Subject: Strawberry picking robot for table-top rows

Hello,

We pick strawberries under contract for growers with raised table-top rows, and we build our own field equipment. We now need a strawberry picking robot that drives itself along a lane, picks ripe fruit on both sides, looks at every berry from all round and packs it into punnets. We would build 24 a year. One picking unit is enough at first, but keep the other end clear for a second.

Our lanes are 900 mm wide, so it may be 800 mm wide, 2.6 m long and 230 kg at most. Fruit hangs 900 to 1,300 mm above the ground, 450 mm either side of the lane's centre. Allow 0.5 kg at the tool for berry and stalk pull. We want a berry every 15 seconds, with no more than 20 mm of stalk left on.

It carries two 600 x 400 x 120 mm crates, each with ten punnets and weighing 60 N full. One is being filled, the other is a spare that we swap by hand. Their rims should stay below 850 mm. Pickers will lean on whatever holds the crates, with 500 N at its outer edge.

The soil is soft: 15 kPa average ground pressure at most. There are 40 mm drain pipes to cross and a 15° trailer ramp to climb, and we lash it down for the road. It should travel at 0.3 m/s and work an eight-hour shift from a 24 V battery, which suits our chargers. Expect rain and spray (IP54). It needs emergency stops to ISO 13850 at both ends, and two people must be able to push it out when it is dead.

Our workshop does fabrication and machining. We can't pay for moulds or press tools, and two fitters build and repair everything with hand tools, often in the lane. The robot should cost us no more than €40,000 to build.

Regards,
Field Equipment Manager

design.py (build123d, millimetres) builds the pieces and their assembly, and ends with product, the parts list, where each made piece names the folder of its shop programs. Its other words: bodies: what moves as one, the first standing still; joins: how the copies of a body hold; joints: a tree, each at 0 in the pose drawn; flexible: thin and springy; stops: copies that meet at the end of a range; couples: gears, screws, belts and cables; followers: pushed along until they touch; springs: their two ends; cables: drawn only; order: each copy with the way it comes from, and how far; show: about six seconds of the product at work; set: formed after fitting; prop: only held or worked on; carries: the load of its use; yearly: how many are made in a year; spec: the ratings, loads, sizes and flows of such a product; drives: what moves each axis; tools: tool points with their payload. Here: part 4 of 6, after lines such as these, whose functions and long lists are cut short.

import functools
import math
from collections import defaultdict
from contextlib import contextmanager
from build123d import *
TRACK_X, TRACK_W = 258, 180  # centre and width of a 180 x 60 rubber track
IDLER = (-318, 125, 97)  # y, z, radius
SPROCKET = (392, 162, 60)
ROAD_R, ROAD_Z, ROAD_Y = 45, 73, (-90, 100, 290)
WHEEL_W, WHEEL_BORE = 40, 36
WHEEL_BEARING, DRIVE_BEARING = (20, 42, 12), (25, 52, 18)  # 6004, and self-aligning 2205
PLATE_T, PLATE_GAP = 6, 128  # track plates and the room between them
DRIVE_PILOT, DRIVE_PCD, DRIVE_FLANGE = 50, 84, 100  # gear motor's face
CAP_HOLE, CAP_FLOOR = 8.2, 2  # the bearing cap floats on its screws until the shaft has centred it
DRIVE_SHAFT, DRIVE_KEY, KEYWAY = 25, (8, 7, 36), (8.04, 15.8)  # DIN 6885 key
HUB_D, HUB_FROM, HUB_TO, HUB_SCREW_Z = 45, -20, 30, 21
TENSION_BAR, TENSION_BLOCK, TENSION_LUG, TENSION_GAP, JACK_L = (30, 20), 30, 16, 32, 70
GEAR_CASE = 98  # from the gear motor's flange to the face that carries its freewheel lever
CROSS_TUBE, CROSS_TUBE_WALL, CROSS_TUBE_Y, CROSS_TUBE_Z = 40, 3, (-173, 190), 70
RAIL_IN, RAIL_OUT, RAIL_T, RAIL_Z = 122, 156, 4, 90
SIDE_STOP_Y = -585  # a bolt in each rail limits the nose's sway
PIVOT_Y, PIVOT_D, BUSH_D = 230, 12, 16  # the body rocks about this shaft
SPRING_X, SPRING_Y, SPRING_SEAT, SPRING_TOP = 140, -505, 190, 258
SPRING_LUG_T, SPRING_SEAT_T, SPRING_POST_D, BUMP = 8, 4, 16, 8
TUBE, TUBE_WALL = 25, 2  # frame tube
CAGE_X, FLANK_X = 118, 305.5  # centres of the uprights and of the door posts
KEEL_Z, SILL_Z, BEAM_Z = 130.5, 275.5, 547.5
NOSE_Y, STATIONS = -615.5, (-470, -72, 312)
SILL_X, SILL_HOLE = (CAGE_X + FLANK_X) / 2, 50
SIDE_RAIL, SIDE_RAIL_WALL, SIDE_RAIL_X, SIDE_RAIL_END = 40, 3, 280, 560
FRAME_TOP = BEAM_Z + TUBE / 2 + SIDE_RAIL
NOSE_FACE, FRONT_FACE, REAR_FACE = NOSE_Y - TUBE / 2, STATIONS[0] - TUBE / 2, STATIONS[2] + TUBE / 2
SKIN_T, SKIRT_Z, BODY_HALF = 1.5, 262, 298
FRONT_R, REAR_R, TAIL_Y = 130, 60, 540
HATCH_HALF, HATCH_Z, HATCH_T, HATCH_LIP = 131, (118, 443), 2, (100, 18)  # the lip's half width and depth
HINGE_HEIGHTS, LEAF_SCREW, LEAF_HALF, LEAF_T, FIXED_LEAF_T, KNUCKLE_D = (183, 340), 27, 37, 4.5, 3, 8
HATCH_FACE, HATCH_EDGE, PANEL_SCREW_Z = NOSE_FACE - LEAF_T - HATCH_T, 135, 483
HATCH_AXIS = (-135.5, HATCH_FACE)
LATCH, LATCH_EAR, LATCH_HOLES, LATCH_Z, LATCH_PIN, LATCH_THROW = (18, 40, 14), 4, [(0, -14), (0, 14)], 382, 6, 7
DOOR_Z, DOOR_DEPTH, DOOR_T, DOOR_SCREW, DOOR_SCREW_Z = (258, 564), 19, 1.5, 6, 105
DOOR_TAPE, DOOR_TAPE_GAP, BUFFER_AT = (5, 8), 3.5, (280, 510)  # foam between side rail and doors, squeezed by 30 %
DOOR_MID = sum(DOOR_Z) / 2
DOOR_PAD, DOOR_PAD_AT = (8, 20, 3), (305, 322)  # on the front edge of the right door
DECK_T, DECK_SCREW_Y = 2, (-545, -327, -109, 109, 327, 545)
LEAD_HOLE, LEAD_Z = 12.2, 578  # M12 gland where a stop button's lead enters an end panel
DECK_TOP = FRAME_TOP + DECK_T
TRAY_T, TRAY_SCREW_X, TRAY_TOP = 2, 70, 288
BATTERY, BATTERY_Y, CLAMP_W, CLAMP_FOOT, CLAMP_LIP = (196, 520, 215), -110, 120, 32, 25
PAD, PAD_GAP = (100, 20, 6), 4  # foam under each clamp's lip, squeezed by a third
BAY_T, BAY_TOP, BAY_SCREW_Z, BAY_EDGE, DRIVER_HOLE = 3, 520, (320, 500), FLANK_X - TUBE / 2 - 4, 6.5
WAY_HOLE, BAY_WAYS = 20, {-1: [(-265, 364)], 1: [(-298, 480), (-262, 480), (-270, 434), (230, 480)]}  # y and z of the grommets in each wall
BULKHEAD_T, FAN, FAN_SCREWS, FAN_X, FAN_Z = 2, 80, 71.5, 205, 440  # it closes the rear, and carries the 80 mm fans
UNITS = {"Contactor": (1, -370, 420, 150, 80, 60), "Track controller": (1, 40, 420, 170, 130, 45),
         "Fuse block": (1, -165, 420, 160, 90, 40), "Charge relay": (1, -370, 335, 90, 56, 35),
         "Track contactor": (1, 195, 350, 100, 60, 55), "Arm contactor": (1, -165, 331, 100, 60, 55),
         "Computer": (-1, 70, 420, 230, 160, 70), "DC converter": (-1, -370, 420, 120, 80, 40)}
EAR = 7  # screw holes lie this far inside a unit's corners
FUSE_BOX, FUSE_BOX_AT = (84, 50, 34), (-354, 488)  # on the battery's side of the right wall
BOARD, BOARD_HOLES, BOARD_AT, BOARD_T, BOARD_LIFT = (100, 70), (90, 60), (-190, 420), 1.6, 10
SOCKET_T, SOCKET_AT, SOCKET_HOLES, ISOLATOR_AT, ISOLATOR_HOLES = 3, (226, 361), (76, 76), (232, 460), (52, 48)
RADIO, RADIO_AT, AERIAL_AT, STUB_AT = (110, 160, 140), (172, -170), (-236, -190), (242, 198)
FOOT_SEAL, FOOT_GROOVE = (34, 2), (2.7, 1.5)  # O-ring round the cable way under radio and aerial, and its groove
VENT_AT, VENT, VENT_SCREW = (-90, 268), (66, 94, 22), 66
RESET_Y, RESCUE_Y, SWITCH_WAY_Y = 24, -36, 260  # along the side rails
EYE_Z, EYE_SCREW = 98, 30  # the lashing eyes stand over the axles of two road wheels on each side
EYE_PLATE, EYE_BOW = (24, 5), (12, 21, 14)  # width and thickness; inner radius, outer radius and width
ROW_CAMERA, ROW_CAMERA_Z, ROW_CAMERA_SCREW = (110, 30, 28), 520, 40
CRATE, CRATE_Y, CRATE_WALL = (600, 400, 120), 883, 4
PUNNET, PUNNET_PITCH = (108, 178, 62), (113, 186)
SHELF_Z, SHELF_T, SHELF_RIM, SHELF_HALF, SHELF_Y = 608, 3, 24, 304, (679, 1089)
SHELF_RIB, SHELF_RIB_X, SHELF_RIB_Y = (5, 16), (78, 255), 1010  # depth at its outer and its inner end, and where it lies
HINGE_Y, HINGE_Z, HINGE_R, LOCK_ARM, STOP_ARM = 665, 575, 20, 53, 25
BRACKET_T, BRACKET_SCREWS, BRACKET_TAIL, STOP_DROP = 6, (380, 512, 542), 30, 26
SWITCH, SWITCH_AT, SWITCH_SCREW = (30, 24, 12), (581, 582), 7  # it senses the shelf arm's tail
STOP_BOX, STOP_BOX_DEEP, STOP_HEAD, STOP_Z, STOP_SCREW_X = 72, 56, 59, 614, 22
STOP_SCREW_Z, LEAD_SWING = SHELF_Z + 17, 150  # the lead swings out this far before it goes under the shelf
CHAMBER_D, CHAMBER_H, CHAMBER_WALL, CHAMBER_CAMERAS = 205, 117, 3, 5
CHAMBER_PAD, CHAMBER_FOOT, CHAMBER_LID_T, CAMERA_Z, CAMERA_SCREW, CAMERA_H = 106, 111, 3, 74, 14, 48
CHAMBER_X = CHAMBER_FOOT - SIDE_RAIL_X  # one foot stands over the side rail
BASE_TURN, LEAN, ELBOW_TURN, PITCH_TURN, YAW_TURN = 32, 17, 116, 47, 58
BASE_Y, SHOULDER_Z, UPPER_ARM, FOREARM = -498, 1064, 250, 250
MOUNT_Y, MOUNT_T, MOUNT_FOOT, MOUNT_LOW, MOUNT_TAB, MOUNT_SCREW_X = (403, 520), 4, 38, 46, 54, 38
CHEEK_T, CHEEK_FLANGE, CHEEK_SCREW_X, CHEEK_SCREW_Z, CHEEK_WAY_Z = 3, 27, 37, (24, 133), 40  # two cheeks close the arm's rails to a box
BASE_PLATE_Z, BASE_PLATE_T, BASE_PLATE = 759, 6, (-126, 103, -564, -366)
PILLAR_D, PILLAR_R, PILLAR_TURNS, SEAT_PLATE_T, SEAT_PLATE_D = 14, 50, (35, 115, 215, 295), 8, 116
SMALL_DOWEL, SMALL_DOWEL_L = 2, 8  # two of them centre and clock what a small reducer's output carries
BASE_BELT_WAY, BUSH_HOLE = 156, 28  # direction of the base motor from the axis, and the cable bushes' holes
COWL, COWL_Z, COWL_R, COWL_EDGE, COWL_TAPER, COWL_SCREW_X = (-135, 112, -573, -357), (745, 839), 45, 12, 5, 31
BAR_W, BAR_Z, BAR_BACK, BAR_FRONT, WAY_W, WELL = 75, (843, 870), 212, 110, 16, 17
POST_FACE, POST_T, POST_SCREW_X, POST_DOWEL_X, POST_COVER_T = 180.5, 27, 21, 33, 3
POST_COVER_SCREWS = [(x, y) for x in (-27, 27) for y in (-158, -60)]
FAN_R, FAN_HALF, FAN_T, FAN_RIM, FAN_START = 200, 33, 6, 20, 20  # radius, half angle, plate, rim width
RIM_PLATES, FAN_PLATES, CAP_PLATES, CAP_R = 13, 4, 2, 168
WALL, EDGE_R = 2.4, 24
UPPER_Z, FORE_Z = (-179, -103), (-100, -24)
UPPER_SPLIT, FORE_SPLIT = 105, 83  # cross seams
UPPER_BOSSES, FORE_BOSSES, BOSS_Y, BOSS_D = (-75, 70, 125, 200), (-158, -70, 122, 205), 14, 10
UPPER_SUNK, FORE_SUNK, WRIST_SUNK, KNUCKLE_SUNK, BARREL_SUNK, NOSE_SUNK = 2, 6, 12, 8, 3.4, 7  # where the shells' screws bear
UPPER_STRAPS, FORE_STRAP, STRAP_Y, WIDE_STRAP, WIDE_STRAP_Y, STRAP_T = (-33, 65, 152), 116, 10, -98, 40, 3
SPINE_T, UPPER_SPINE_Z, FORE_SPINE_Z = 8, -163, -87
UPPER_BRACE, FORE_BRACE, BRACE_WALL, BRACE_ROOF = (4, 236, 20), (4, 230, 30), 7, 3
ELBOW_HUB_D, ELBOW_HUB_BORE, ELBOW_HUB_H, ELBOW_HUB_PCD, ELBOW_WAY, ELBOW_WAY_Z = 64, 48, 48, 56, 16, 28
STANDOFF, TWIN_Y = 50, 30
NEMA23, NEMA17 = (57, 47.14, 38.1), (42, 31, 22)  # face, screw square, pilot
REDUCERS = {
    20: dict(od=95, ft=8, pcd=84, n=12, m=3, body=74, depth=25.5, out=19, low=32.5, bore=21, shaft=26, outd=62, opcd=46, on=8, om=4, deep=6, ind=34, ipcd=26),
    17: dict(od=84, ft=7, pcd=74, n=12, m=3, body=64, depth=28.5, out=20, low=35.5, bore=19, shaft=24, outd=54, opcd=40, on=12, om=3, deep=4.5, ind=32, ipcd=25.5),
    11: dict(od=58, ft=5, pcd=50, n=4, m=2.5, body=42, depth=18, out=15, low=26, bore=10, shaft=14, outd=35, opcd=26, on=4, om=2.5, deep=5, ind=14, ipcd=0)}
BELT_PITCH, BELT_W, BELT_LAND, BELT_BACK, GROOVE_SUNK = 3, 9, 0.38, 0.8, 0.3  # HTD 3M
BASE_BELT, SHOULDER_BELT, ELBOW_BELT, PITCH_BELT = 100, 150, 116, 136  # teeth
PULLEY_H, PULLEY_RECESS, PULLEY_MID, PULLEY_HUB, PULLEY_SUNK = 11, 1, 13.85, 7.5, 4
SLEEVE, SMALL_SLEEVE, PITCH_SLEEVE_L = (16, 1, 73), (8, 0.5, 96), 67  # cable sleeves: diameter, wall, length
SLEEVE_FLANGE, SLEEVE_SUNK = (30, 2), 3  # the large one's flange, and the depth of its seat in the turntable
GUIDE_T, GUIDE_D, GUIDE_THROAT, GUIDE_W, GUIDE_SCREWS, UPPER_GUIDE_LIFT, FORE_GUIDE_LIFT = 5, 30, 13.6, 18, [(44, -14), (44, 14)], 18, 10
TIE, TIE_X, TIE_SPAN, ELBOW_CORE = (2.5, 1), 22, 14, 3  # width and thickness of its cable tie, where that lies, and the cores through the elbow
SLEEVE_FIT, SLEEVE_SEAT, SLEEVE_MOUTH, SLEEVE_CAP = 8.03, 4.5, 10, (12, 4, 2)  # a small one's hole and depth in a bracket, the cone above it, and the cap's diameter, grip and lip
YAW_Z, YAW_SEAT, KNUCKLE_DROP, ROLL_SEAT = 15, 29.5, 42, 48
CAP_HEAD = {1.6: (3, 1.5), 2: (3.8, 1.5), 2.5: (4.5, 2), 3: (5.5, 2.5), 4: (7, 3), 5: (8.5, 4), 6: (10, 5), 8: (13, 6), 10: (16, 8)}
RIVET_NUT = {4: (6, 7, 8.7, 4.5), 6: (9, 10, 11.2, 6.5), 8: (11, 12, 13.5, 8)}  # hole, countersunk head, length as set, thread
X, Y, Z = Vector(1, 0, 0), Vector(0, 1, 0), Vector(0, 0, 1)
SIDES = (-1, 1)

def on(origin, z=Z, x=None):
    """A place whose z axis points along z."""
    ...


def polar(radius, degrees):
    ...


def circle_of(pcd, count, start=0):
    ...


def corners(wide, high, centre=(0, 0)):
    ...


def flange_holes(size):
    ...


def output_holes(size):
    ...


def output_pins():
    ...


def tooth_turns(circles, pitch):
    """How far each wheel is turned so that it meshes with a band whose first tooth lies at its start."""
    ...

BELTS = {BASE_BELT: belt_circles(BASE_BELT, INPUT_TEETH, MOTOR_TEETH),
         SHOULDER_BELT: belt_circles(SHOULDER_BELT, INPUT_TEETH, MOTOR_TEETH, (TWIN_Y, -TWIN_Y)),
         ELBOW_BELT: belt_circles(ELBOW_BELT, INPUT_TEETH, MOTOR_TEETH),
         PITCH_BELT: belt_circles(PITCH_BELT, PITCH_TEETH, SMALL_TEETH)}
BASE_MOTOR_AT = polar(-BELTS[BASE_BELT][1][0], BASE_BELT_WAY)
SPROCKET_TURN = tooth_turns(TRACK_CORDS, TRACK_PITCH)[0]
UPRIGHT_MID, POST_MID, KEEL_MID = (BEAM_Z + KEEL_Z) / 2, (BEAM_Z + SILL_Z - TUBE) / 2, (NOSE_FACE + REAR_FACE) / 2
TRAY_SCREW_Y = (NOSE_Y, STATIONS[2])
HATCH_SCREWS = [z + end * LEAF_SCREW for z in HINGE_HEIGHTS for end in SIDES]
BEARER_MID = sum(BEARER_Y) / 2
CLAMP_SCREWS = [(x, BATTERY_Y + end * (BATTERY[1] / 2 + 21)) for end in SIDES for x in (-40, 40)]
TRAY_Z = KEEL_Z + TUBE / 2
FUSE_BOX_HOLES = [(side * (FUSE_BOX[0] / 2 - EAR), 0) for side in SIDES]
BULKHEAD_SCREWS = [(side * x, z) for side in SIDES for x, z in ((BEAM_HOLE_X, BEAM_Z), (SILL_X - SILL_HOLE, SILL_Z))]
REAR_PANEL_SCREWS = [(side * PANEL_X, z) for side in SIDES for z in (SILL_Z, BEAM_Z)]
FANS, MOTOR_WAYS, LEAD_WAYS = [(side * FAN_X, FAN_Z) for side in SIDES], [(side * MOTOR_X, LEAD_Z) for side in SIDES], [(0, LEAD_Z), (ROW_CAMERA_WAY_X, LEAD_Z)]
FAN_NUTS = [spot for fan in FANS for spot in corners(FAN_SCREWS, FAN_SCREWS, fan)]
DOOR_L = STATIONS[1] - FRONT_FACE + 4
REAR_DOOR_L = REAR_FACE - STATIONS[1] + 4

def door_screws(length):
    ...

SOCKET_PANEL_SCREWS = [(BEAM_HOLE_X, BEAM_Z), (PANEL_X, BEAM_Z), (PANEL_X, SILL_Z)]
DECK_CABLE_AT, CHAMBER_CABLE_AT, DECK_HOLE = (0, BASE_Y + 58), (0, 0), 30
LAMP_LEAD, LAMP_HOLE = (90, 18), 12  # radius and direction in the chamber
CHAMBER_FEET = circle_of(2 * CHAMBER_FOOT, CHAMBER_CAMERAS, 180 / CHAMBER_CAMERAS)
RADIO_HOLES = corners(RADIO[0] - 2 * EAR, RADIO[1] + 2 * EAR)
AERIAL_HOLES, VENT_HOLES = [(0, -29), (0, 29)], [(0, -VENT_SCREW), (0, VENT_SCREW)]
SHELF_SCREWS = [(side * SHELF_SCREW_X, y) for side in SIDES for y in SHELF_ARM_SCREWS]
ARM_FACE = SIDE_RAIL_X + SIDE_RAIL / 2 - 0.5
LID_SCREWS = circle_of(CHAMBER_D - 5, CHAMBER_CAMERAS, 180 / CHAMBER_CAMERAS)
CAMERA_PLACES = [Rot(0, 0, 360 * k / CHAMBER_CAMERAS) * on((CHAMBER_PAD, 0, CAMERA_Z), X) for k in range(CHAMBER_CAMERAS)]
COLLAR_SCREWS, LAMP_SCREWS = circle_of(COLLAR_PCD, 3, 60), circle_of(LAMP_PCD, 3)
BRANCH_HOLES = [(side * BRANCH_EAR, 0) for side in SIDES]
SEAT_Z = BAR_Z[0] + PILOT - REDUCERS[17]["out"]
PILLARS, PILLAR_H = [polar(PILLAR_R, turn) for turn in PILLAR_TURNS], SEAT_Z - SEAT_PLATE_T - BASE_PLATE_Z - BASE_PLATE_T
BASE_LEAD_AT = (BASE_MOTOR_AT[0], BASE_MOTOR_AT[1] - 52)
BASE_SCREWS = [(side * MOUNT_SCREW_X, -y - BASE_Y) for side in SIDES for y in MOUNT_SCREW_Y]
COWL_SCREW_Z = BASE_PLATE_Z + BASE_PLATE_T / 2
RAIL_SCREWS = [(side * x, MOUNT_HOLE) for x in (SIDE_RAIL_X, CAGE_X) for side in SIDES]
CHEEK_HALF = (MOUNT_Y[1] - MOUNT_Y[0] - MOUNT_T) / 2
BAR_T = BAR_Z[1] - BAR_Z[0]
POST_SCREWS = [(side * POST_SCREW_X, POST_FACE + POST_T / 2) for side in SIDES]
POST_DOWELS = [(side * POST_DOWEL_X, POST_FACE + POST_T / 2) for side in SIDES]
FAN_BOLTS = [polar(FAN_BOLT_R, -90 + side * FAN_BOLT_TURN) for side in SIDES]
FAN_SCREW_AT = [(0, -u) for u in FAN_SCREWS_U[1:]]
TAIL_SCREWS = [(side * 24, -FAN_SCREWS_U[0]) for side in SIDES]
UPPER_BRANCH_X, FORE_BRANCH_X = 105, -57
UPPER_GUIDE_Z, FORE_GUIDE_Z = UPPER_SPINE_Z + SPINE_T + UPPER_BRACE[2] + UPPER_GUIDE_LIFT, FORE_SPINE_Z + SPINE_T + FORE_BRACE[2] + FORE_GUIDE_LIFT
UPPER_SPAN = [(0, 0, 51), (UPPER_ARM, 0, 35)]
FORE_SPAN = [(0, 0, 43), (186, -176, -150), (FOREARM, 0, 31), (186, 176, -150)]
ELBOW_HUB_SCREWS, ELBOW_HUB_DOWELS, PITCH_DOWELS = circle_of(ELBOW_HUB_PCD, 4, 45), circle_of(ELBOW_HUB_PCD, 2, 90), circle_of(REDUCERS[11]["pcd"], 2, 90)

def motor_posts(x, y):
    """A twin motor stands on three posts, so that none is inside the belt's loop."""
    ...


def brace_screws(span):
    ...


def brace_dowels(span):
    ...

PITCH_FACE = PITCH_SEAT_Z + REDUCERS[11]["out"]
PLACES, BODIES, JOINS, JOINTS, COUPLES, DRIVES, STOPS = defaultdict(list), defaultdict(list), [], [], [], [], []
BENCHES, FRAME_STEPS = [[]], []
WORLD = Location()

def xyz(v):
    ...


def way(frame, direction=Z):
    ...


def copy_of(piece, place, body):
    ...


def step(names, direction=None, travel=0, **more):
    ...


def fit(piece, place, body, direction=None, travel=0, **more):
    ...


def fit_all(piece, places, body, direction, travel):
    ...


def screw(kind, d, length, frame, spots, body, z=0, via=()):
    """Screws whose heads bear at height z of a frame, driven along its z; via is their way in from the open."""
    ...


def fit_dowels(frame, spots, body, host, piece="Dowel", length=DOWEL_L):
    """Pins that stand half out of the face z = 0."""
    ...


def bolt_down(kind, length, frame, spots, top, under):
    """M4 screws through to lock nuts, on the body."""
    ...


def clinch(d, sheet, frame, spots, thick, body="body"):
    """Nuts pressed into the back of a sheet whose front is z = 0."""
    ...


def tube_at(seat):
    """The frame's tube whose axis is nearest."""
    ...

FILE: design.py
def frame_screws(frame, spots, z, through, d=4, kind="Button screw", via=()):
    """Screws through so much sheet into rivet nuts, which are set in the frame once it is coated."""
    seats = [frame * Pos(*spot, z - through) for spot in spots]
    tubes = [tube_at(seat) for seat in seats]
    nuts = [copy_of(f"{'Rail' if tube.startswith(NUT_TUBES[-2:]) else 'Frame'} rivet nut M{d}", seat, "body") for tube, seat in zip(tubes, seats)]
    FRAME_STEPS.append({"put": nuts, "from": xyz(way(frame)), "travel": 14})
    JOINS.extend([tube, nut, "crimp"] for tube, nut in zip(tubes, nuts))
    screw(kind, d, next(length for length in (12, 16, 20) if length >= through + RIVET_NUT[d][2]), frame, spots, "body", z, via)


def cap_screws(*words, **more):
    return screw("Cap screw", *words, **more)


def button_screws(*words, **more):
    return screw("Button screw", *words, **more)


def flipped(spots):
    """The same points, seen from below."""
    return [(x, -y) for x, y in spots]


def join(kind, first, *others):
    JOINS.extend([first, other, kind] for other in others)


def hinge(name, base, moves, frame, **more):
    JOINTS.append({"name": name, "type": "hinge", "on": base, "moves": moves, "at": xyz(frame.position), "axis": xyz(way(frame)), **more})


def slide(name, base, moves, frame, travel, **more):
    JOINTS.append({"name": name, "type": "slide", "on": base, "moves": moves, "at": xyz(frame.position), "axis": xyz(way(frame)), "range": travel, **more})


@contextmanager
def aside(name, direction=None, travel=0, bench=None, **more):
    """What is fitted inside this is built on a bench of its own, and then put in as one."""
    BENCHES.append([] if bench is None else bench)
    yield
    steps = BENCHES.pop()
    BENCHES[-1].append({"group": name, "steps": steps})
    step(["@" + name], direction, travel, **more)


HERE, UNDER = [(0, 0)], Rot(180, 0, 0)
HAND = {-1: "left", 1: "right"}
NUT_TUBES = ("Keel tie", "Upright", "Left nose post", "Right nose post", "Cross beam", "Sill", "Door post", "Side rail", "Bearer")
TRACK_FRAMES = {side: on((side * TRACK_X, 0, 0), X, Y) for side in SIDES}
TURNTABLE = Pos(0, BASE_Y, 0) * Rot(0, 0, BASE_TURN)
SHOULDER = TURNTABLE * Pos(0, 0, SHOULDER_Z) * Rot(90, 0, 0)
UPPER = SHOULDER * Rot(0, 0, 90 + LEAN)
FORE = UPPER * Pos(UPPER_ARM, 0, 0) * Rot(0, 0, ELBOW_TURN)
WRIST = FORE * Pos(FOREARM, 0, 0) * Rot(0, 0, PITCH_TURN)
HEAD = WRIST * on((YAW_SEAT + REDUCERS[11]["out"] + KNUCKLE_DROP, 0, YAW_Z), -X, Z) * Rot(0, 0, YAW_TURN)
YAW_JOINT, ROLL_JOINT = WRIST * on((YAW_SEAT, 0, YAW_Z), X), HEAD * on((ROLL_SEAT, 0, 0), X)


def fit_chassis():
    """Welded in a jig, on gauge bars as long as the axles and the pivot shaft."""
    tubes = [fit("Cross tube", on((0, y, CROSS_TUBE_Z), X), "chassis", Z, 60) for y in CROSS_TUBE_Y]
    for side in SIDES:
        rail = fit(f"{HAND[side].title()} chassis rail", Pos(0, 0, RAIL_Z), "chassis", Z, 80)
        join("weld", rail, *tubes)
    for side, frame in TRACK_FRAMES.items():
        for face in (-side, side):
            plate = fit("Track plate", frame * Pos(0, 0, face * (PLATE_GAP + PLATE_T) / 2), "chassis", X * side, 170)
            join("weld", plate, *tubes)
            lug = frame * on((IDLER[0] + (TENSION_BLOCK + TENSION_LUG) / 2 + TENSION_GAP, IDLER[1], face * (PLATE_GAP / 2 + PLATE_T)), Z * face)
            join("weld", plate, fit("Tension lug", lug, "chassis", Z, 120))


def fit_wheel(name, piece, frame, direction):
    """A wheel with two sealed bearings on a fixed axle; only their outer rings, which turn, are pressed."""
    inner = WHEEL_W / 2 - WHEEL_BEARING[2]
    with aside(name, direction, 260):
        rim = fit(piece, frame, name)
        for face in SIDES:
            seat = frame * on((0, 0, face * inner), Z * face)
            if face > 0:
                fit("Bearing spacer", frame * Pos(0, 0, -inner), "chassis", way(frame), 30)
            join("press", rim, step([copy_of("Wheel bearing outer ring", seat, name), copy_of("Wheel bearing inner ring", seat, "chassis")], way(seat), 20)[0])
        fit("Axle", frame, "chassis", -way(frame), 100)
        fit("Axle sleeve", frame * Pos(0, 0, WHEEL_W / 2), "chassis", way(frame), 50)
    hinge(name, "chassis", name, frame)
    return rim


def fit_track_unit(side):
    frame, hand, outside = TRACK_FRAMES[side], HAND[side], PLATE_GAP / 2 + PLATE_T
    for y in ROAD_Y[:2]:
        eye = frame * on((y, EYE_Z, side * outside), Z * side)
        fit_all("Nut M8", [eye * Pos(k * EYE_SCREW, 0, -PLATE_T) * UNDER for k in SIDES], "chassis", Z, 150)
        fit("Lashing eye", eye, "chassis", X * side, 20)
        button_screws(8, 20, eye, [(k * EYE_SCREW, 0) for k in SIDES], "chassis", EYE_PLATE[1])
    rims = {}
    for k, y in enumerate(ROAD_Y, 1):
        name = f"{hand} road wheel {k}"
        rims[name] = fit_wheel(name, "Road wheel", frame * Pos(y, ROAD_Z), Z)
        for face in SIDES:
            cap_screws(10, 20, frame * on((y, ROAD_Z, face * outside), Z * face), HERE, "chassis")
    rims[f"{hand} idler"] = fit_wheel(f"{hand} idler", "Idler", frame * Pos(*IDLER[:2]), -Y)
    for face in SIDES:
        seat = frame * on((*IDLER[:2], face * outside), Z * face)
        fit("Tension block", seat, "chassis", Z, 120)
        # A spanner reaches the inner bolt between rail and track, with the body on
        screw("Hex bolt", 10, 40, seat, HERE, "chassis", TENSION_BAR[1], via=[way(seat) * 40, Z * 150] * (face != side))
        jack = seat * on((TENSION_BLOCK / 2, 0, TENSION_BAR[1] / 2), X)
        with aside(f"{hand} jack screw {face}", Y, 55):
            fit(f"Hex bolt M8x{JACK_L}", jack * Pos(0, 0, JACK_L), "chassis")
            fit("Nut M8", jack * Pos(0, 0, TENSION_GAP + TENSION_LUG), "chassis", -Y, 60)
    name, centre = f"{hand} track", frame * Pos(*SPROCKET[:2])
    keyed = centre * on((0, 0, 0), Z * side, (*polar(1, SPROCKET_TURN), 0))
    with aside(f"{hand} sprocket", Z, 200):
        hub = fit("Sprocket hub", keyed, name)
        sprocket = fit("Sprocket", centre * Rot(0, 0, SPROCKET_TURN), name, way(keyed), 50)
        join("weld", hub, sprocket)
    face = centre * on((0, 0, -side * outside), Z * side, X * side)
    lever = centre * on((0, 0, -side * (outside + GEAR_CASE)), -Z * side, X)  # it is drawn fixed, in gear
    *motor, _ = step([copy_of("Track motor", face, "chassis"), copy_of("Track motor shaft", keyed * Pos(0, 0, -outside), name), copy_of("Freewheel lever", lever, "chassis")], -X * side, 160)
    for spot in circle_of(DRIVE_PCD, 4):
        cap_screws(6, 14, face, [spot], "chassis", PLATE_T, via=[Y * 20, Z * 200])
    screw("Set screw", 6, 10, keyed * on((-DRIVE_SHAFT / 2 - 10, 0, HUB_SCREW_Z), -X), HERE, name)
    cap = face * Pos(0, 0, 2 * outside)
    race, spots = cap * Pos(0, 0, CAP_FLOOR), circle_of(DRIVE_PCD, 4, 45)
    with aside(f"{hand} bearing cap", X * side, 30):  # it slides on to the shaft, and is screwed down where it then lies
        lid = fit("Bearing cap", cap, "chassis")
        outer, inner = step([copy_of("Drive bearing outer ring", race, "chassis"), copy_of("Drive bearing inner ring", race, name)], X * side, 25)
    join("press", lid, outer)
    join("glue", motor[1], inner)
    fit_all("Washer M6", [cap * Pos(*p, 6) for p in spots], "chassis", X * side, 20)
    cap_screws(6, 14, cap, spots, "chassis", 6 + 1.6)
    # The track is slipped on with its idler set right back, and is drawn standing still while its wheels turn
    track = fit("Track", frame, "chassis", in_place="wound")
    hinge(name, "chassis", name, centre)
    # 500 W, 3000 rpm and 1.6 N m through a 50 to 1 worm
    DRIVES.append({"joint": name, "by": motor, "rated": 56, "peak": 120, "speed": 360, "brake": True})
    COUPLES.extend({"follows": wheel_name, "drive": name, "between": [rim, sprocket], "belt": track} for wheel_name, rim in rims.items())


def fit_frame():
    """The body's welded frame, with its pivot."""
    keels = {side: fit("Keel", on((side * CAGE_X, KEEL_MID, KEEL_Z), Y, X), "body", Z, 40) for side in SIDES}
    for y in (NOSE_Y, *STATIONS[1:]):
        join("weld", fit("Keel tie", on((0, y, KEEL_Z), X, Y), "body", Z, 40), *keels.values())
    beams, lugs, ties = [], [], {}
    for y in STATIONS:
        facing, posts = (-1 if y < 0 else 1), []
        for side in SIDES:
            upright = fit("Upright", on((side * CAGE_X, y, UPRIGHT_MID), Z, X * side), "body", Z, 40)
            sill = fit("Sill", on((side * SILL_X, y, SILL_Z), X * facing, Y * facing), "body", X * side, 40)
            post = fit("Door post", on((side * FLANK_X, y, POST_MID), Z, X * side), "body", X * side, 40)
            join("weld", upright, keels[side], sill)
            join("weld", sill, post)
            posts += [upright, post]
            if y == STATIONS[0]:
                lugs.append(fit("Spring lug", on((side * SPRING_X, SPRING_Y, SPRING_TOP + SPRING_LUG_T * (side < 0)), Z * side, X * side), "body", -Y, 60))
                join("weld", upright, lugs[-1])
        beams.append(fit("Cross beam", on((0, y, BEAM_Z), X, Y * facing), "body", Z, 40))
        join("weld", beams[-1], *posts)
    for side in SIDES:
        post = fit(f"{HAND[side].title()} nose post", Pos(side * CAGE_X, NOSE_Y, UPRIGHT_MID), "body", Z, 40)
        ties[side] = fit("Nose tie", on((side * CAGE_X, (NOSE_FACE + FRONT_FACE) / 2, BEAM_Z), Y, X), "body", Z, 40)
        join("weld", post, keels[side], ties[side])
        join("weld", ties[side], beams[0])
    for side in SIDES:
        join("weld", fit("Side rail", on((side * SIDE_RAIL_X, 0, FRAME_TOP - SIDE_RAIL / 2), -Y * side, X * side), "body", Z, 60), *beams)
        join("weld", fit("Bearer", on((side * CAGE_X, BEARER_MID, FRAME_TOP - SIDE_RAIL / 2), -Y, X), "body", Z, 60), beams[0], ties[side])
    for side in SIDES:
        join("press", keels[side], fit("Pivot bush", on((side * (CAGE_X + TUBE / 2), PIVOT_Y, KEEL_Z), X * side), "body", X * side, 50))
    fit("Pivot shaft", on((0, PIVOT_Y, KEEL_Z), X), "chassis", X, 320)
    return lugs


def fit_bulkhead():
    inner = on((0, REAR_FACE, 0), -Y, X)
    with aside("bulkhead", Y, 280):
        clinch(4, fit("Bulkhead", on((0, REAR_FACE + BULKHEAD_T, 0), -Y, X), "body"), inner, FAN_NUTS, BULKHEAD_T)
        fit_all("Filter fan", [inner * Pos(*p) for p in FANS], "body", -Y, 30)
        cap_screws(4, 30, inner, FAN_NUTS, "body", 25)
        for piece, spots in (("Motor grommet", MOTOR_WAYS), ("Lead grommet", LEAD_WAYS)):
            fit_all(piece, [on((x, REAR_FACE, z), Y) for x, z in spots], "body", Y, 10)
    frame_screws(on((0, REAR_FACE + BULKHEAD_T, 0), Y, -X), BULKHEAD_SCREWS, 0, BULKHEAD_T)


def fit_body():
    seats = [Pos(side * SPRING_X, SPRING_Y, 0) for side in SIDES]
    with aside("frame and bulkhead", Z, 320):
        with aside("frame", bench=FRAME_STEPS):
            lugs = fit_frame()
        fit_bulkhead()
    guides = []
    for side, seat in zip(SIDES, seats):
        with aside(f"{HAND[side]} spring", path=[[0, 0, -SPRING_LUG_T - 2], [0, -70, 0], [side * 200, 0, 0]]):
            guides.append(fit("Spring guide", seat * Pos(0, 0, SPRING_SEAT), "chassis"))
            fit("Body spring", seat * Pos(0, 0, SPRING_SEAT), "chassis", Z, 90)
    fit_all("Spring post", [s * Pos(0, 0, RAIL_Z + RAIL_T) for s in seats], "chassis", -Y, 150)
    cap_screws(8, 20, Pos(0, 0, RAIL_Z) * UNDER, flipped([(side * SPRING_X, SPRING_Y) for side in SIDES]), "chassis")
    for side in SIDES:
        cap_screws(8, 16, on((side * RAIL_OUT, PIVOT_Y, KEEL_Z), X * side), HERE, "chassis")
        web = on((side * RAIL_OUT, SIDE_STOP_Y, KEEL_Z), X * side)
        fit("Nut M8", web * Pos(0, 0, -RAIL_T) * UNDER, "chassis", -Y, 60)
        screw("Hex bolt", 8, 25, web, HERE, "chassis")
    top = SPRING_TOP + SPRING_LUG_T
    washers = fit_all("Large washer", [s * Pos(0, 0, top) for s in seats], "chassis", Z, 15)
    cap_screws(8, 100, WORLD, [(side * SPRING_X, SPRING_Y) for side in SIDES], "chassis", top + 2)
    dip = round(math.degrees(BUMP / (PIVOT_Y - SPRING_Y + 12)), 2)
    hinge("suspension", "chassis", "body", on((0, PIVOT_Y, KEEL_Z), X), range=[0, dip])
    STOPS.extend([{"joint": "suspension", "at": 0, "between": [lugs[0], washers[0]]}, {"joint": "suspension", "at": dip, "between": [lugs[0], guides[0]]}])


def bay_wall(side, y, z):
    return on((side * (CAGE_X + TUBE / 2 + BAY_T), y, z), X * side, Y * side)


def fit_electrics():
    floor, fuses = Pos(0, 0, TRAY_Z + TRAY_T), bay_wall(1, *FUSE_BOX_AT) * Pos(0, 0, -BAY_T) * UNDER
    with aside("battery tray", path=[[0, 0, 4], [0, -980, 0]]):
        clinch(5, fit("Battery tray", WORLD, "body"), floor, CLAMP_SCREWS, TRAY_T)
    frame_screws(floor, [(side * TRAY_SCREW_X, y) for side in SIDES for y in TRAY_SCREW_Y], 0, TRAY_T)
    for name, turn, spots in (("rear clamp", 0, CLAMP_SCREWS[2:]), ("front clamp", 180, CLAMP_SCREWS[:2])):
        place = floor * Pos(0, BATTERY_Y) * Rot(0, 0, turn) * Pos(0, BATTERY[1] / 2)
        if turn:  # battery and front clamp come and go through the hatch
            fit("Battery", floor * Pos(0, BATTERY_Y), "body", path=[[0, -CLAMP_LIP - 5, 0], [0, 0, 4], [0, -800, 0]])
        with aside(name, path=[[0, 0, 5], [0, -900, 0]]):
            clamp = fit("Battery clamp", place, "body")
            join("glue", clamp, fit("Foam pad", place * Pos(0, PAD[1] / 2 - CLAMP_LIP, BATTERY[2] + PAD_GAP), "body", -Z, 10))
        cap_screws(5, 6, floor, spots, "body", TRAY_T)
    for side in SIDES:
        with aside(f"{HAND[side]} bay", path=[[3 * side, 0, 0], [0, 0, 4], [0, -960, 0]]):
            panel = fit(f"{HAND[side].title()} bay panel", WORLD, "body")
            fit_all("Bay grommet", [bay_wall(side, *p) * Pos(0, 0, -BAY_T) for p in BAY_WAYS[side]], "body", X * side, 10)
            for name, (where, y, z, length, high, _) in UNITS.items():
                if where == side:
                    wall, spots = bay_wall(side, y, z), corners(length - 2 * EAR, high - 2 * EAR)
                    clinch(4, panel, wall, spots, BAY_T)
                    fit(name, wall, "body", X * side, 200)
                    button_screws(4, 8, wall, spots, "body", 3)
            if side < 0:
                wall = bay_wall(side, *BOARD_AT)
                clinch(3, panel, wall, corners(*BOARD_HOLES), BAY_T)
                fit_all("Board spacer", [wall * Pos(*p) for p in corners(*BOARD_HOLES)], "body", -X, 200)
                fit("Interface board", wall * Pos(0, 0, BOARD_LIFT), "body", -X, 200)
                cap_screws(3, 16, wall, corners(*BOARD_HOLES), "body", BOARD_LIFT + BOARD_T)
            else:
                clinch(4, panel, fuses, FUSE_BOX_HOLES, BAY_T)
        for y in STATIONS:
            inward = Y * math.copysign(30, -y)
            frame_screws(bay_wall(side, y, 0), [(0, z) for z in BAY_SCREW_Z], 0, BAY_T, via=[X * side * 125, inward, X * side * 110])
            frame_screws(WORLD, [(side * SILL_X, y)], SILL_Z + TUBE / 2 + BAY_T, BAY_T, via=[inward, X * side * 140])
        for piece, start, end in (("Front floor seal", *STATIONS[:2]), ("Rear floor seal", *STATIONS[1:])):
            join("clamp", panel, fit(piece, on((side * BAY_EDGE, (start + end) / 2, SILL_Z + TUBE / 2), Z, X * side), "body", X * side, 50))
    fit("Battery fuse box", fuses, "body", path=[[-80, 0, 0], [0, 0, 180]])
    button_screws(4, 8, fuses, FUSE_BOX_HOLES, "body", 3, via=[-X * 60, Z * 150])
    face = on((0, FRONT_FACE - SOCKET_T, 0), -Y, X)
    with aside("socket panel", -Y, 200):
        clinch(4, fit("Socket panel", WORLD, "body"), face, corners(*SOCKET_HOLES, SOCKET_AT) + corners(*ISOLATOR_HOLES, ISOLATOR_AT), SOCKET_T)
    frame_screws(face, SOCKET_PANEL_SCREWS, 0, SOCKET_T)
    fit("Charging socket", face * Pos(*SOCKET_AT), "body", -Y, 200)
    cap_screws(4, 10, face, corners(*SOCKET_HOLES, SOCKET_AT), "body", 5)
    # The isolator's knob turns, and each stop button presses in and latches; they are drawn fixed, switched on
    step([copy_of(piece, face * Pos(*ISOLATOR_AT), "body") for piece in ("Isolator", "Isolator knob")], -Y, 200)
    cap_screws(4, 10, face, corners(*ISOLATOR_HOLES, ISOLATOR_AT), "body", 5)


def fit_gland(outside):
    fit("Cable gland", outside, "body", way(outside), 20)
    fit("Gland nut", outside * Pos(0, 0, -SKIN_T) * UNDER, "body", -way(outside), 12)


def fit_hatch():
    """It is hung on two hinges, and a sprung pin holds it shut. Open, it lies back against the front panel."""
    pins, flange = [Pos(*HATCH_AXIS, z) for z in HINGE_HEIGHTS], on((HATCH_EDGE, NOSE_Y, LATCH_Z), X, Y)
    with aside("hatch", -Y, 60):
        door = fit("Hatch", WORLD, "hatch")
        clinch(3, door, flange, LATCH_HOLES, HATCH_T, "hatch")
        leaves = [step([copy_of("Fixed leaf", pin, "body"), copy_of("Hatch leaf", pin, "hatch")], Y, 40)[1] for pin in pins]
        button_screws(4, 6, on((0, HATCH_FACE, 0), -Y, X), [(-CAGE_X, z) for z in HATCH_SCREWS], "hatch")
    frame_screws(on((-CAGE_X - TUBE / 2 - FIXED_LEAF_T, NOSE_Y, 0), -X, Z), [(z, 0) for z in HATCH_SCREWS], 0, FIXED_LEAF_T)
    case, bolt = step([copy_of("Latch case", flange, "hatch"), copy_of("Latch pin", flange, "hatch latch")], X, 12)
    button_screws(3, 8, flange, LATCH_HOLES, "hatch", LATCH_EAR)
    bow = Vector(FRONT_R - BODY_HALF, NOSE_FACE + FRONT_R) - Vector(*HATCH_AXIS)  # to the centre of the front panel's corner
    wide = round(360 - math.degrees(math.atan2(bow.Y, bow.X) + math.asin((FRONT_R + SKIN_T) / bow.length)), 1)
    hinge("hatch", "body", "hatch", pins[0] * UNDER, range=[0, wide], after={"hatch latch": LATCH_THROW}, holds_by=[bolt, "Right nose post-1"])
    slide("hatch latch", "hatch", "hatch latch", flange, [0, LATCH_THROW], holds_by=[case, bolt])
    STOPS.extend([{"joint": "hatch", "at": 0, "between": [leaves[0], "Left nose post-1"]}, {"joint": "hatch", "at": wide, "between": [door, "Front panel-1"]}])
    STOPS.extend({"joint": "hatch latch", "at": at, "between": [bolt, case]} for at in (0, LATCH_THROW))


def fit_side_rail(side):
    face = on((side * (SIDE_RAIL_X + SIDE_RAIL / 2), 0, FRAME_TOP - SIDE_RAIL / 2), X * side, Y * side)
    for piece, y in (("Reset button", RESET_Y), ("Release button" if side < 0 else "Transport switch", RESCUE_Y)):
        fit(piece, face * Pos(-y, 0), "body", X * side, 60)
        fit("Gland nut", face * Pos(-y, 0, -SIDE_RAIL) * UNDER, "body", -X * side, 15)
    fit_all("Rail grommet", [face * Pos(end * SWITCH_WAY_Y, 0, SIDE_RAIL_WALL - SIDE_RAIL) * UNDER for end in SIDES], "body", -X * side, 10)
    tape = face * Pos(side * (FRONT_FACE + REAR_FACE) / 2, (DOOR_TAPE[1] - SIDE_RAIL) / 2)
    join("glue", tube_at(tape * Pos(0, SIDE_RAIL / 2, -SIDE_RAIL / 2)), fit("Door tape", tape, "body", X * side, 30))


def fit_panels():
    tail = on((0, TAIL_Y, ROW_CAMERA_Z), Y, X)
    with aside("rear panel", Y, 260):
        fit("Rear panel", WORLD, "body")
        fit("Row camera", tail, "body", Y, 20)
        button_screws(4, 8, tail * UNDER, [(side * ROW_CAMERA_SCREW, 0) for side in SIDES], "body", SKIN_T)
    for side in SIDES:
        frame_screws(on((0, REAR_FACE + BULKHEAD_T + SKIN_T, 0), Y, -X), [(x, z) for x, z in REAR_PANEL_SCREWS if x * side > 0], 0, BULKHEAD_T + SKIN_T, via=[Y * 30, X * side * 50, Z * 400])
        fit_side_rail(side)
    fit_gland(on((0, TAIL_Y, LEAD_Z), Y))
    fit_hatch()
    fit("Front panel", WORLD, "body", path=[[-KNUCKLE_D / 2 - 0.5, 0, 0], [0, -180, 0]])
    frame_screws(on((0, NOSE_FACE - SKIN_T, 0), -Y, X), [(side * CAGE_X, PANEL_SCREW_Z) for side in SIDES], 0, SKIN_T)
    fit_gland(on((0, NOSE_FACE - SKIN_T, LEAD_Z), -Y))
    for side in SIDES:
        for piece, end, length in (("Front door", -1, DOOR_L), ("Rear door", 1, REAR_DOOR_L)):
            place = on((side * (FLANK_X + TUBE / 2), STATIONS[1], DOOR_MID), X * side, Y * end)
            door = fit(piece, place, "body", X * side, 60)
            frame_screws(place, door_screws(length), DOOR_T, DOOR_T)
            if side > 0 > end:
                join("glue", door, fit("Door pad", on((DOOR_PAD_AT[0], STATIONS[1] - DOOR_L, DOOR_PAD_AT[1]), -Y), "body", -Y, 10))
        join("glue", door, fit("Door buffer", on((side * (FLANK_X + TUBE / 2 + DOOR_T), *BUFFER_AT), X * side), "body", X * side, 10))
    with aside("deck", Z, 40):
        deck = fit("Deck", Pos(0, 0, FRAME_TOP), "body")
        for piece, at in (("Trunk grommet", DECK_CABLE_AT), ("Chamber grommet", CHAMBER_CABLE_AT)):
            fit(piece, Pos(*at, FRAME_TOP), "body", Z, 20)
        fit_all("Foot seal", [Pos(*at, DECK_TOP + FOOT_GROOVE[1] / 2) for at in (RADIO_AT, AERIAL_AT)], "body", Z, 10)
        fit("Stub aerial", Pos(*STUB_AT, DECK_TOP), "body", Z, 20)
        fit("Gland nut", Pos(*STUB_AT, FRAME_TOP) * UNDER, "body", -Z, 12)
        fit("Small grommet", Pos(CHAMBER_X, 0, FRAME_TOP) * Pos(*polar(*LAMP_LEAD)), "body", Z, 20)
        free_feet = [foot for foot in CHAMBER_FEET if foot[0] > 1 - CHAMBER_FOOT]
        for piece, at, spots, foot in (("Radio", RADIO_AT, RADIO_HOLES, 3), ("Aerial", AERIAL_AT, AERIAL_HOLES, 3), ("Vent hood", VENT_AT, VENT_HOLES, 3), ("Chamber drum", (CHAMBER_X, 0), free_feet, 4)):
            fit(piece, Pos(*at, DECK_TOP), "body", Z, 180)
            bolt_down("Button screw", 12, Pos(*at, DECK_TOP), spots, foot, DECK_T)
    frame_screws(WORLD, [(side * SIDE_RAIL_X, y) for side in SIDES for y in DECK_SCREW_Y], DECK_TOP, DECK_T)
    frame_screws(WORLD, [(-SIDE_RAIL_X, 0)], DECK_TOP + 4, DECK_T + 4)
    for y in MOUNT_Y:  # the far rails stay empty
        place = Rot(0, 0, 180) * Pos(0, -y, DECK_TOP)
        fit("Cross rail", place, "body", Z, 200)
        frame_screws(place, RAIL_SCREWS[:2], MOUNT_T, MOUNT_T + DECK_T, 6, "Cap screw")
    return deck


def fit_chamber(deck):
    drum, lid = Pos(CHAMBER_X, 0, DECK_TOP), Pos(CHAMBER_X, 0, DECK_TOP + CHAMBER_H)
    join("rests", fit("Chamber base", drum, "body", Z, 180), deck)
    for place in CAMERA_PLACES:
        camera = drum * place
        fit("Chamber camera", camera, "body", way(camera), 20)
        fit_all("Tapping screw", [camera * Pos(side * CAMERA_SCREW, 0, 3) for side in SIDES], "body", way(camera), 12)
    with aside("chamber lid", Z, 70):
        fit("Chamber lid", lid, "body")
        fit("Ring lamp", lid, "body", -Z, 20)
        button_screws(3, 8, lid * UNDER, flipped(LAMP_SCREWS), "body", 5)
        fit("Chamber collar", lid * Pos(0, 0, CHAMBER_LID_T), "body", Z, 20)
        button_screws(3, 6, lid, COLLAR_SCREWS, "body", CHAMBER_LID_T + 3)
    fit_all("Tapping screw", [lid * Pos(*p, CHAMBER_LID_T) for p in LID_SCREWS], "body", Z, 12)


def fit_shelf(end):
    """A shelf folds down once its crate is lifted off and its two pins are drawn."""
    name, frame = f"{'front' if end < 0 else 'rear'} shelf", Rot(0, 0, 180 * (end < 0))
    stops, first = [], {}
    for side in SIDES:
        middle = side * (SIDE_RAIL_X + SIDE_RAIL / 2 + BRACKET_T / 2)
        fit("Shelf bracket", frame * on((middle, 0, 0), X, Y), "body", way(frame, X * side), 40)
        frame_screws(frame * on((middle, 0, FRAME_TOP - SIDE_RAIL / 2), X * side, Y), [(y, 0) for y in BRACKET_SCREWS], BRACKET_T / 2, BRACKET_T, 8)
        if side == end:  # the switch on the robot's right opens the stop circuit as soon as the shelf drops
            seat = frame * on((side * (SIDE_RAIL_X + SIDE_RAIL / 2), *SWITCH_AT), -X * side, Y)
            fit("Shelf switch", seat, "body", Z, 40)
            button_screws(4, 12, seat * UNDER, [(k * SWITCH_SCREW, 0) for k in SIDES], "body", BRACKET_T)
        stops += cap_screws(6, 6, frame * on((middle, HINGE_Y - STOP_ARM, HINGE_Z - STOP_DROP), -X * side), HERE, "body", BRACKET_T / 2)
    with aside(name, Z, 100):
        pan = fit("Shelf", frame, name)
        join("weld", pan, *fit_all("Shelf rib", [frame * on((0, SHELF_RIB_Y, SHELF_Z), -Y * side, X * side) for side in SIDES], name, -Z, 20))
        arms = [fit(f"{HAND[side].title()} shelf arm", frame, name, -Z, 20) for side in SIDES]
        button_screws(4, 8, frame, SHELF_SCREWS, name, SHELF_Z + SHELF_T)
        box = frame * on((0, SHELF_Y[1], STOP_Z), Y, -X)
        step([copy_of("Stop box", box, name), copy_of("Stop button", box, name)], Y * end, 20)
        button_screws(4, 8, frame * on((0, SHELF_Y[1] - SHELF_T, STOP_SCREW_Z), -Y, X), [(side * STOP_SCREW_X, 0) for side in SIDES], name)
    for side in SIDES:
        inward = way(frame, -X * side)
        pivot = frame * on((side * (ARM_FACE + 0.5), HINGE_Y, HINGE_Z), -X * side)
        fit("Shoulder screw", pivot, "body", inward, 18)
        fit("Nut M6", pivot * Pos(0, 0, -BRACKET_T) * UNDER, "body", -inward, 10)
        place, pin_name = frame * on((side * (ARM_FACE + 0.5 + BRACKET_T), HINGE_Y - LOCK_ARM, HINGE_Z), X * side), f"{name} {HAND[side * end]} pin"
        pin = fit("Lock pin", place, pin_name, -inward, 30)
        slide(pin_name, "body", pin_name, place, [0, 30], loose=True)
        first[pin_name] = 30
    load, lift = name.replace("shelf", "crate"), SHELF_RIM + 1
    seat = frame * Pos(0, CRATE_Y, SHELF_Z + SHELF_T)
    spots = [((i - 2) * PUNNET_PITCH[0], j * PUNNET_PITCH[1] / 2) for i in range(5) for j in SIDES]
    with aside(load, path=[[0, 0, lift], [-700, 0, 0]]):
        crate = fit("Crate", seat, load)
        for punnet in fit_all("Punnet", [seat * Pos(*p, CRATE_WALL + 3) for p in spots], load, Z, 125):
            join("rests", punnet, crate)
    slide(load, name, load, seat, [0, lift], loose=True, after={"base": 40} if end < 0 else {})
    # It lifts a little past level before it meets its stop, so that the pins always go in
    ends = [round(math.degrees(math.atan2(STOP_ARM, STOP_DROP) - math.acos((HINGE_R + CAP_HEAD[6][0] / 2) / math.hypot(STOP_ARM, STOP_DROP))), 1), 90]
    hinge(name, "body", name, frame * on((0, HINGE_Y, HINGE_Z), -X), range=ends, after={**first, load: lift}, holds_by=[pin, arms[1]])
    STOPS.extend({"joint": name, "at": at, "between": [arms[0], stops[0]]} for at in ends)


RATIO = {20: 80, 17: 80, 11: 100}


def fit_reducer(joint, size, seat, link, turn, output, driven, screw_l):
    """A hollow strain wave unit: its housing on the link, its output lined up with the body that it turns."""
    s = REDUCERS[size]
    parts = step([copy_of(f"Reducer {size} housing", seat, link), copy_of(f"Reducer {size} output", output, driven),
                  copy_of(f"Reducer {size} input", seat * Rot(0, 0, turn), f"{joint} input")], way(seat), 70)
    if size == 11:
        fit_dowels(output * Pos(0, 0, s["out"]), output_pins(), driven, parts[1], "Small dowel", SMALL_DOWEL_L)
    hinge(f"{joint} input", link, f"{joint} input", seat)
    COUPLES.append({"follows": f"{joint} input", "drive": joint, "ratio": -RATIO[size], "between": [parts[2], parts[1]], "unit": True})
    return parts, lambda: cap_screws(s["m"], screw_l, seat, flange_holes(size), link, s["ft"])


def fit_input_pulley(joint, size, seat, turn):
    end = seat * Rot(0, 0, turn) * Pos(0, 0, -REDUCERS[size]["low"])
    pulley = fit("Shoulder pulley" if size == 20 else "Input pulley", end, f"{joint} input", -way(seat), 20)
    cap_screws(3, 10, end * UNDER, circle_of(REDUCERS[size]["ipcd"], 6), f"{joint} input", PULLEY_H - PULLEY_RECESS - PULLEY_SUNK)
    return pulley


def fit_servo(name, link, face, belt_z, turn, small=False):
    """A motor with its pulley; belt_z is how far the belt's middle lies from its face."""
    size = "Small servo" if small else "Servo"
    shaft = face * Rot(0, 0, turn)
    hub = shaft * UNDER * Pos(0, 0, belt_z - PULLEY_MID)
    with aside(name, way(face), 60):
        parts = step([copy_of(f"{size} motor", face, link), copy_of(f"{size} cap", face, link), copy_of(f"{size} shaft", shaft, name)])
        pulley = fit("Small motor pulley" if small else "Motor pulley", hub, name, way(hub), 35)
        d, length, flat = (3, 4, 2) if small else (4, 6, 3.5)
        screw("Set screw", d, length, hub * on((flat + length, 0, PULLEY_HUB / 2), X), HERE, name)
    hinge(name, link, name, face)
    return [parts[0], parts[2]], pulley


def fit_belt(joint, teeth, place, link, driven, drivers):
    # An endless belt is slipped over its pulleys with the motor slack, and is drawn standing still
    belt = fit(f"{joint.title()} belt", place, link, in_place="wound")
    COUPLES.extend({"follows": name, "drive": f"{joint} input", "between": [pulley, driven], "belt": belt} for name, pulley in drivers.items())


def turned_to(frame, turn, face):
    """The turn about face's z that points its x as a turn about frame's z does."""
    pointer = way(frame * Rot(0, 0, turn), X)
    return math.degrees(math.atan2(pointer.dot(way(face, Y)), pointer.dot(way(face, X))))

def fit_base_drive():
    plate, seat = Pos(0, BASE_Y, BASE_PLATE_Z), Pos(0, BASE_Y, SEAT_Z)
    belt, turns = seat * Rot(0, 0, BASE_BELT_WAY - 180), tooth_turns(BELTS[BASE_BELT], BELT_PITCH)
    turn, belt_z = turned_to(belt, turns[0], seat), PULLEY_RECESS - PULLEY_H / 2 - REDUCERS[17]["low"]
    base = fit("Base plate", plate, "body")
    join("press", base, *fit_all("Cable bush", [plate * Pos(*p, BASE_PLATE_T) for p in (*HERE, BASE_LEAD_AT)], "body", Z, 10))
    fit_all("Base pillar", [plate * Pos(*p, BASE_PLATE_T) for p in PILLARS], "body", Z, 20)
    cap_screws(6, 16, plate * UNDER, flipped(PILLARS), "body")
    face = plate * Pos(*BASE_MOTOR_AT) * UNDER
    motor, pulley = fit_servo("base motor", "body", face, SEAT_Z + belt_z - BASE_PLATE_Z, turned_to(belt, turns[1], face))
    bolt_down("Cap screw", 16, face, corners(NEMA23[1], NEMA23[1]), 5, BASE_PLATE_T)
    with aside("base reducer", Z, 70):
        fit("Seat plate", seat * Pos(0, 0, -SEAT_PLATE_T), "body")
        _, fasten = fit_reducer("base", 17, seat, "body", turn, TURNTABLE * Pos(0, 0, SEAT_Z), "turntable", 14)
        fasten()
        driven = fit_input_pulley("base", 17, seat, turn)
    button_screws(6, 20, seat, PILLARS, "body")
    fit_belt("base", BASE_BELT, belt * Pos(0, 0, belt_z), "body", driven, {"base motor": pulley})
    return motor


def fit_pedestal():
    """Rails, cheeks and base drive are built on a bench, and go on the deck as one."""
    plate, seat, rails = Pos(0, BASE_Y, BASE_PLATE_Z), Pos(0, BASE_Y, SEAT_Z), [Pos(0, -y, DECK_TOP) for y in MOUNT_Y]
    middle = Pos(0, -MOUNT_Y[0] - CHEEK_HALF, DECK_TOP)
    with aside("pedestal", Z, 200):
        for rail in rails:
            fit("Cross rail", rail, "body", Z, 200)
        for side in SIDES:
            place = middle * Rot(0, 0, 90 - 90 * side)
            with aside(f"{HAND[side]} cheek", X * side, 300):
                cheek = fit("Pedestal cheek", place, "body")
                for end in SIDES:
                    clinch(5, cheek, place * on((CHEEK_SCREW_X, end * CHEEK_HALF, 0), Y * end, Z), [(z, 0) for z in CHEEK_SCREW_Z], CHEEK_T)
                if side < 0:
                    fit("Bay grommet", place * on((MOUNT_TAB - CHEEK_T, 0, CHEEK_WAY_Z), X), "body", -X, 10)
        for end in SIDES:
            button_screws(5, 10, middle * on((0, end * (CHEEK_HALF + MOUNT_T), 0), Y * end, Z), [(z, side * CHEEK_SCREW_X) for z in CHEEK_SCREW_Z for side in SIDES], "body")
        with aside("base drive", Z, 120):
            motor = fit_base_drive()
        cap_screws(6, 10, plate * UNDER, flipped(BASE_SCREWS), "body", MOUNT_T, via=[-Z * 5, Y * 35, -Z * 155])
    for rail in rails:
        for spot in RAIL_SCREWS[2:]:
            frame_screws(rail, [spot], MOUNT_T, MOUNT_T + DECK_T, 6, "Cap screw", via=[X * spot[0], Z * 200])
        frame_screws(rail, RAIL_SCREWS[:2], MOUNT_T, MOUNT_T + DECK_T, 6, "Cap screw")
    for piece, end, edge in (("Front cowl", -1, BASE_PLATE[2]), ("Rear cowl", 1, BASE_PLATE[3])):
        fit(piece, Pos(0, BASE_Y, 0), "body", Y * end, 160)
        button_screws(3, 10, on((0, edge, COWL_SCREW_Z), Y * end, X), [(side * COWL_SCREW_X, 0) for side in SIDES], "body", 5)
    hinge("base", "body", "turntable", seat, range=[-160 - BASE_TURN, 160 - BASE_TURN])
    # 0.27 N m at 4000 rpm and a 44 to 30 belt, less 0.05 N m of drag, through 80 to 1 at 80 %
    DRIVES.append({"joint": "base", "by": motor, "rated": 22, "peak": 43, "speed": 200, "brake": True})


def fit_turntable():
    bar, post = TURNTABLE * Pos(0, 0, BAR_Z[0]), SHOULDER * Pos(0, 0, -POST_FACE)
    with aside("turntable", Z, 90):
        beam = fit("Turntable bar", bar, "turntable")
        fit_dowels(bar * Pos(0, 0, BAR_T), POST_DOWELS, "turntable", beam)
        fit("Post", post, "turntable", Z, 20)
        cap_screws(8, 30, bar * UNDER, flipped(POST_SCREWS), "turntable", -9)
        join("glue", beam, fit("Cable sleeve", bar * Pos(0, 0, BAR_T - WELL - SLEEVE_SUNK), "turntable", Z, 100))
    cap_screws(3, 12, bar, output_holes(17), "turntable", BAR_T - WELL)
    top = TURNTABLE * Pos(0, 0, BAR_Z[1])
    with aside("counterweight", Z, 130):
        fit("Fan top", top, "turntable")
        for k in range(1, FAN_PLATES + RIM_PLATES + 1):
            fit("Fan plate" if k <= FAN_PLATES else "Rim plate", top * Pos(0, 0, -k * FAN_T), "turntable", -Z, 15)
        under = top * UNDER * Pos(0, 0, (FAN_PLATES + RIM_PLATES) * FAN_T)
        cap_screws(6, 120, top, FAN_BOLTS, "turntable", FAN_T)  # through bolts: the nuts are still full with every plate 0.3 over size
        fit_all("Lock nut M6", [under * Pos(*p) for p in flipped(FAN_BOLTS)], "turntable", -Z, 20)
    for k in range(1, CAP_PLATES + 1):
        fit("Fan cap", top * Pos(0, 0, k * FAN_T), "turntable", Z, 15)
    button_screws(6, 30, top, FAN_SCREW_AT + TAIL_SCREWS, "turntable", (CAP_PLATES + 1) * FAN_T)


def fit_link_drive(joint, link, frame, spine, size, teeth, output, driven):
    """Reducer, motors and belt on a link's spine; the output looks backward."""
    seat, turns = frame * Pos(0, 0, spine) * UNDER, tooth_turns(BELTS[teeth], BELT_PITCH)
    _, fasten = fit_reducer(joint, size, seat, link, turns[0], output, driven, 14)
    fasten()
    wheel_copy, pulleys = fit_input_pulley(joint, size, seat, turns[0]), {}
    belt_z = PULLEY_RECESS - PULLEY_H / 2 - REDUCERS[size]["low"]
    for k, ((x, y, _), turn) in enumerate(zip(BELTS[teeth][1:], turns[1:]), 1):
        spots, name = motor_posts(x, y), f"{joint} motor" + " 2" * (k - 1)
        fit_all("Standoff", [seat * Pos(*p, -SPINE_T) * UNDER for p in spots], link, -way(seat), 60)
        cap_screws(4, 16, seat, spots, link)
        face = seat * Pos(x, y, -SPINE_T - STANDOFF) * UNDER * Rot(0, 0, -90)
        motor, pulleys[name] = fit_servo(name, link, face, SPINE_T + STANDOFF + belt_z, turned_to(seat, turn, face))
        cap_screws(4, 12, seat * UNDER, flipped(spots), link, SPINE_T + STANDOFF + 5)
    fit_belt(joint, teeth, seat * Pos(0, 0, belt_z), link, wheel_copy, pulleys)
    return motor


def fit_branch_block(link, place):
    fit("Branch fuse block", place, link, way(place), 70)
    cap_screws(3, 6, place, BRANCH_HOLES, link, 3)


def fit_cable_guide(joint, link, place, lift, length, toward):
    fit_all(f"{joint} guide spacer", [place * Pos(*p, -lift) for p in GUIDE_SCREWS], link, way(place), 70)
    guide = fit("Cable guide", place, link, way(place), 70)
    cap_screws(3, length, place, GUIDE_SCREWS, link, GUIDE_T)
    join("tie", fit(f"{joint} cable tie", place * Pos(toward * TIE_X, 0), link, in_place="tied"), guide)


def fit_shells(link, frame, faces, pieces, bosses, split, sunk, length, straps):
    for side in (1, -1):
        for end, piece in pieces.items():
            fit(f"{HAND[-side].title()} {piece} shell", frame, link, way(frame, Y * side), 120)
            button_screws(3, length, frame * Pos(0, 0, faces[0] + sunk) * UNDER, [(x, -side * BOSS_Y) for x in bosses if (x - split) * end > 0], link)
        for piece, x, _ in straps * (side > 0):
            fit(piece, frame * Pos(x, 0, faces[1] - WALL), link, way(frame, -Y), 130)
        button_screws(3, 6, frame, [(x, side * y) for _, x, y in straps], link, faces[1])


def fit_links():
    ahead, post = way(UPPER), SHOULDER * Pos(0, 0, -POST_FACE)
    hub = UPPER * Pos(UPPER_ARM, 0, UPPER_SPINE_Z + SPINE_T)
    with aside("upper arm", path=[xyz(ahead * 5), [0, 0, 300]]):
        spine, top = fit("Upper spine", UPPER * Pos(0, 0, UPPER_SPINE_Z), "upper arm"), UPPER * Pos(0, 0, UPPER_SPINE_Z + SPINE_T)
        fit_dowels(hub, ELBOW_HUB_DOWELS, "upper arm", spine)
        fit_dowels(top, brace_dowels(UPPER_SPAN), "upper arm", spine)
        fit("Upper brace", top, "upper arm", ahead, 20)
        cap_screws(4, 25, top, brace_screws(UPPER_SPAN), "upper arm", UPPER_BRACE[2])
        motor = fit_link_drive("shoulder", "upper arm", UPPER, UPPER_SPINE_Z, 20, SHOULDER_BELT, SHOULDER * Pos(0, 0, UPPER_SPINE_Z) * UNDER, "turntable")
        cup = fit("Elbow hub", hub, "upper arm", ahead, 20)
        cap_screws(4, 16, hub * UNDER, ELBOW_HUB_SCREWS, "upper arm", SPINE_T)
        fit_branch_block("upper arm", top * Pos(UPPER_BRANCH_X, 0, UPPER_BRACE[2]))
        fit_cable_guide("Shoulder", "upper arm", UPPER * Pos(0, 0, UPPER_GUIDE_Z), UPPER_GUIDE_LIFT, 30, 1)
        straps = [("Wide seam strap", WIDE_STRAP, WIDE_STRAP_Y)] + [("Seam strap", x, STRAP_Y) for x in UPPER_STRAPS]
        fit_shells("upper arm", UPPER, UPPER_Z, {-1: "shoulder"}, UPPER_BOSSES, UPPER_SPLIT, UPPER_SUNK, 20, straps[:-1])
    cap_screws(4, 14, post * UNDER, output_holes(20), "turntable", POST_T - WELL)
    join("glue", "Post-1", fit("Cable sleeve", post * Pos(0, 0, WELL - POST_T) * UNDER, "turntable", -ahead, 95))
    fit("Post cover", post, "turntable", -ahead, 20)
    button_screws(3, 10, post * UNDER, flipped(POST_COVER_SCREWS), "turntable", POST_T + POST_COVER_T)
    hinge("shoulder", "turntable", "upper arm", UPPER, range=[-120 - LEAN, 120 - LEAN])
    # Two motors of 0.27 N m share one belt, and the reducer sets the limit; the drive names only one of them
    DRIVES.append({"joint": "shoulder", "by": motor, "rated": 34, "peak": 74, "speed": 200, "brake": True})
    with aside("forearm", ahead, 60):
        spine = fit("Forearm spine", FORE * Pos(0, 0, FORE_SPINE_Z), "forearm")
        fit_dowels(FORE * Pos(FOREARM, 0, FORE_SPINE_Z + SPINE_T), PITCH_DOWELS, "forearm", spine)
        top = FORE * Pos(0, 0, FORE_SPINE_Z + SPINE_T)
        fit_dowels(top, brace_dowels(FORE_SPAN), "forearm", spine)
        fit_branch_block("forearm", top * Pos(FORE_BRANCH_X, 0) * Rot(0, 0, 90))
        motor = fit_link_drive("elbow", "forearm", FORE, FORE_SPINE_Z, 17, ELBOW_BELT, UPPER * Pos(UPPER_ARM, 0, FORE_SPINE_Z) * UNDER, "upper arm")
        fit_pitch_drive()
        fit_cable_guide("Elbow", "forearm", FORE * Pos(0, 0, FORE_GUIDE_Z), FORE_GUIDE_LIFT, 20, -1)
    floor = hub * Pos(0, 0, ELBOW_HUB_H - 6)
    cap_screws(3, 10, floor * UNDER, output_holes(17), "upper arm")
    join("glue", cup, fit("Cable sleeve", floor * UNDER, "upper arm", -ahead, 130))
    hinge("elbow", "upper arm", "forearm", FORE, range=[-ELBOW_TURN, 360 - ELBOW_TURN])  # half a turn each way from stowed, where it lies beside the upper arm
    DRIVES.append({"joint": "elbow", "by": motor, "rated": 22, "peak": 43, "speed": 200, "brake": True})
    fit_shells("upper arm", UPPER, UPPER_Z, {1: "upper"}, UPPER_BOSSES, UPPER_SPLIT, UPPER_SUNK, 20, straps[-1:])
    fit_on_output("Wrist bracket", WRIST * Pos(0, 0, PITCH_FACE), "wrist", "Pitch sleeve", PITCH_SLEEVE_L)
    fit_sleeve_cap(WRIST * Pos(0, 0, PITCH_FACE + SLEEVE_SEAT - PITCH_SLEEVE_L), "wrist", "Pitch sleeve-1")
    fit_shells("forearm", FORE, FORE_Z, {-1: "elbow", 1: "forearm"}, FORE_BOSSES, FORE_SPLIT, FORE_SUNK, 12, [("Seam strap", FORE_STRAP, STRAP_Y)])
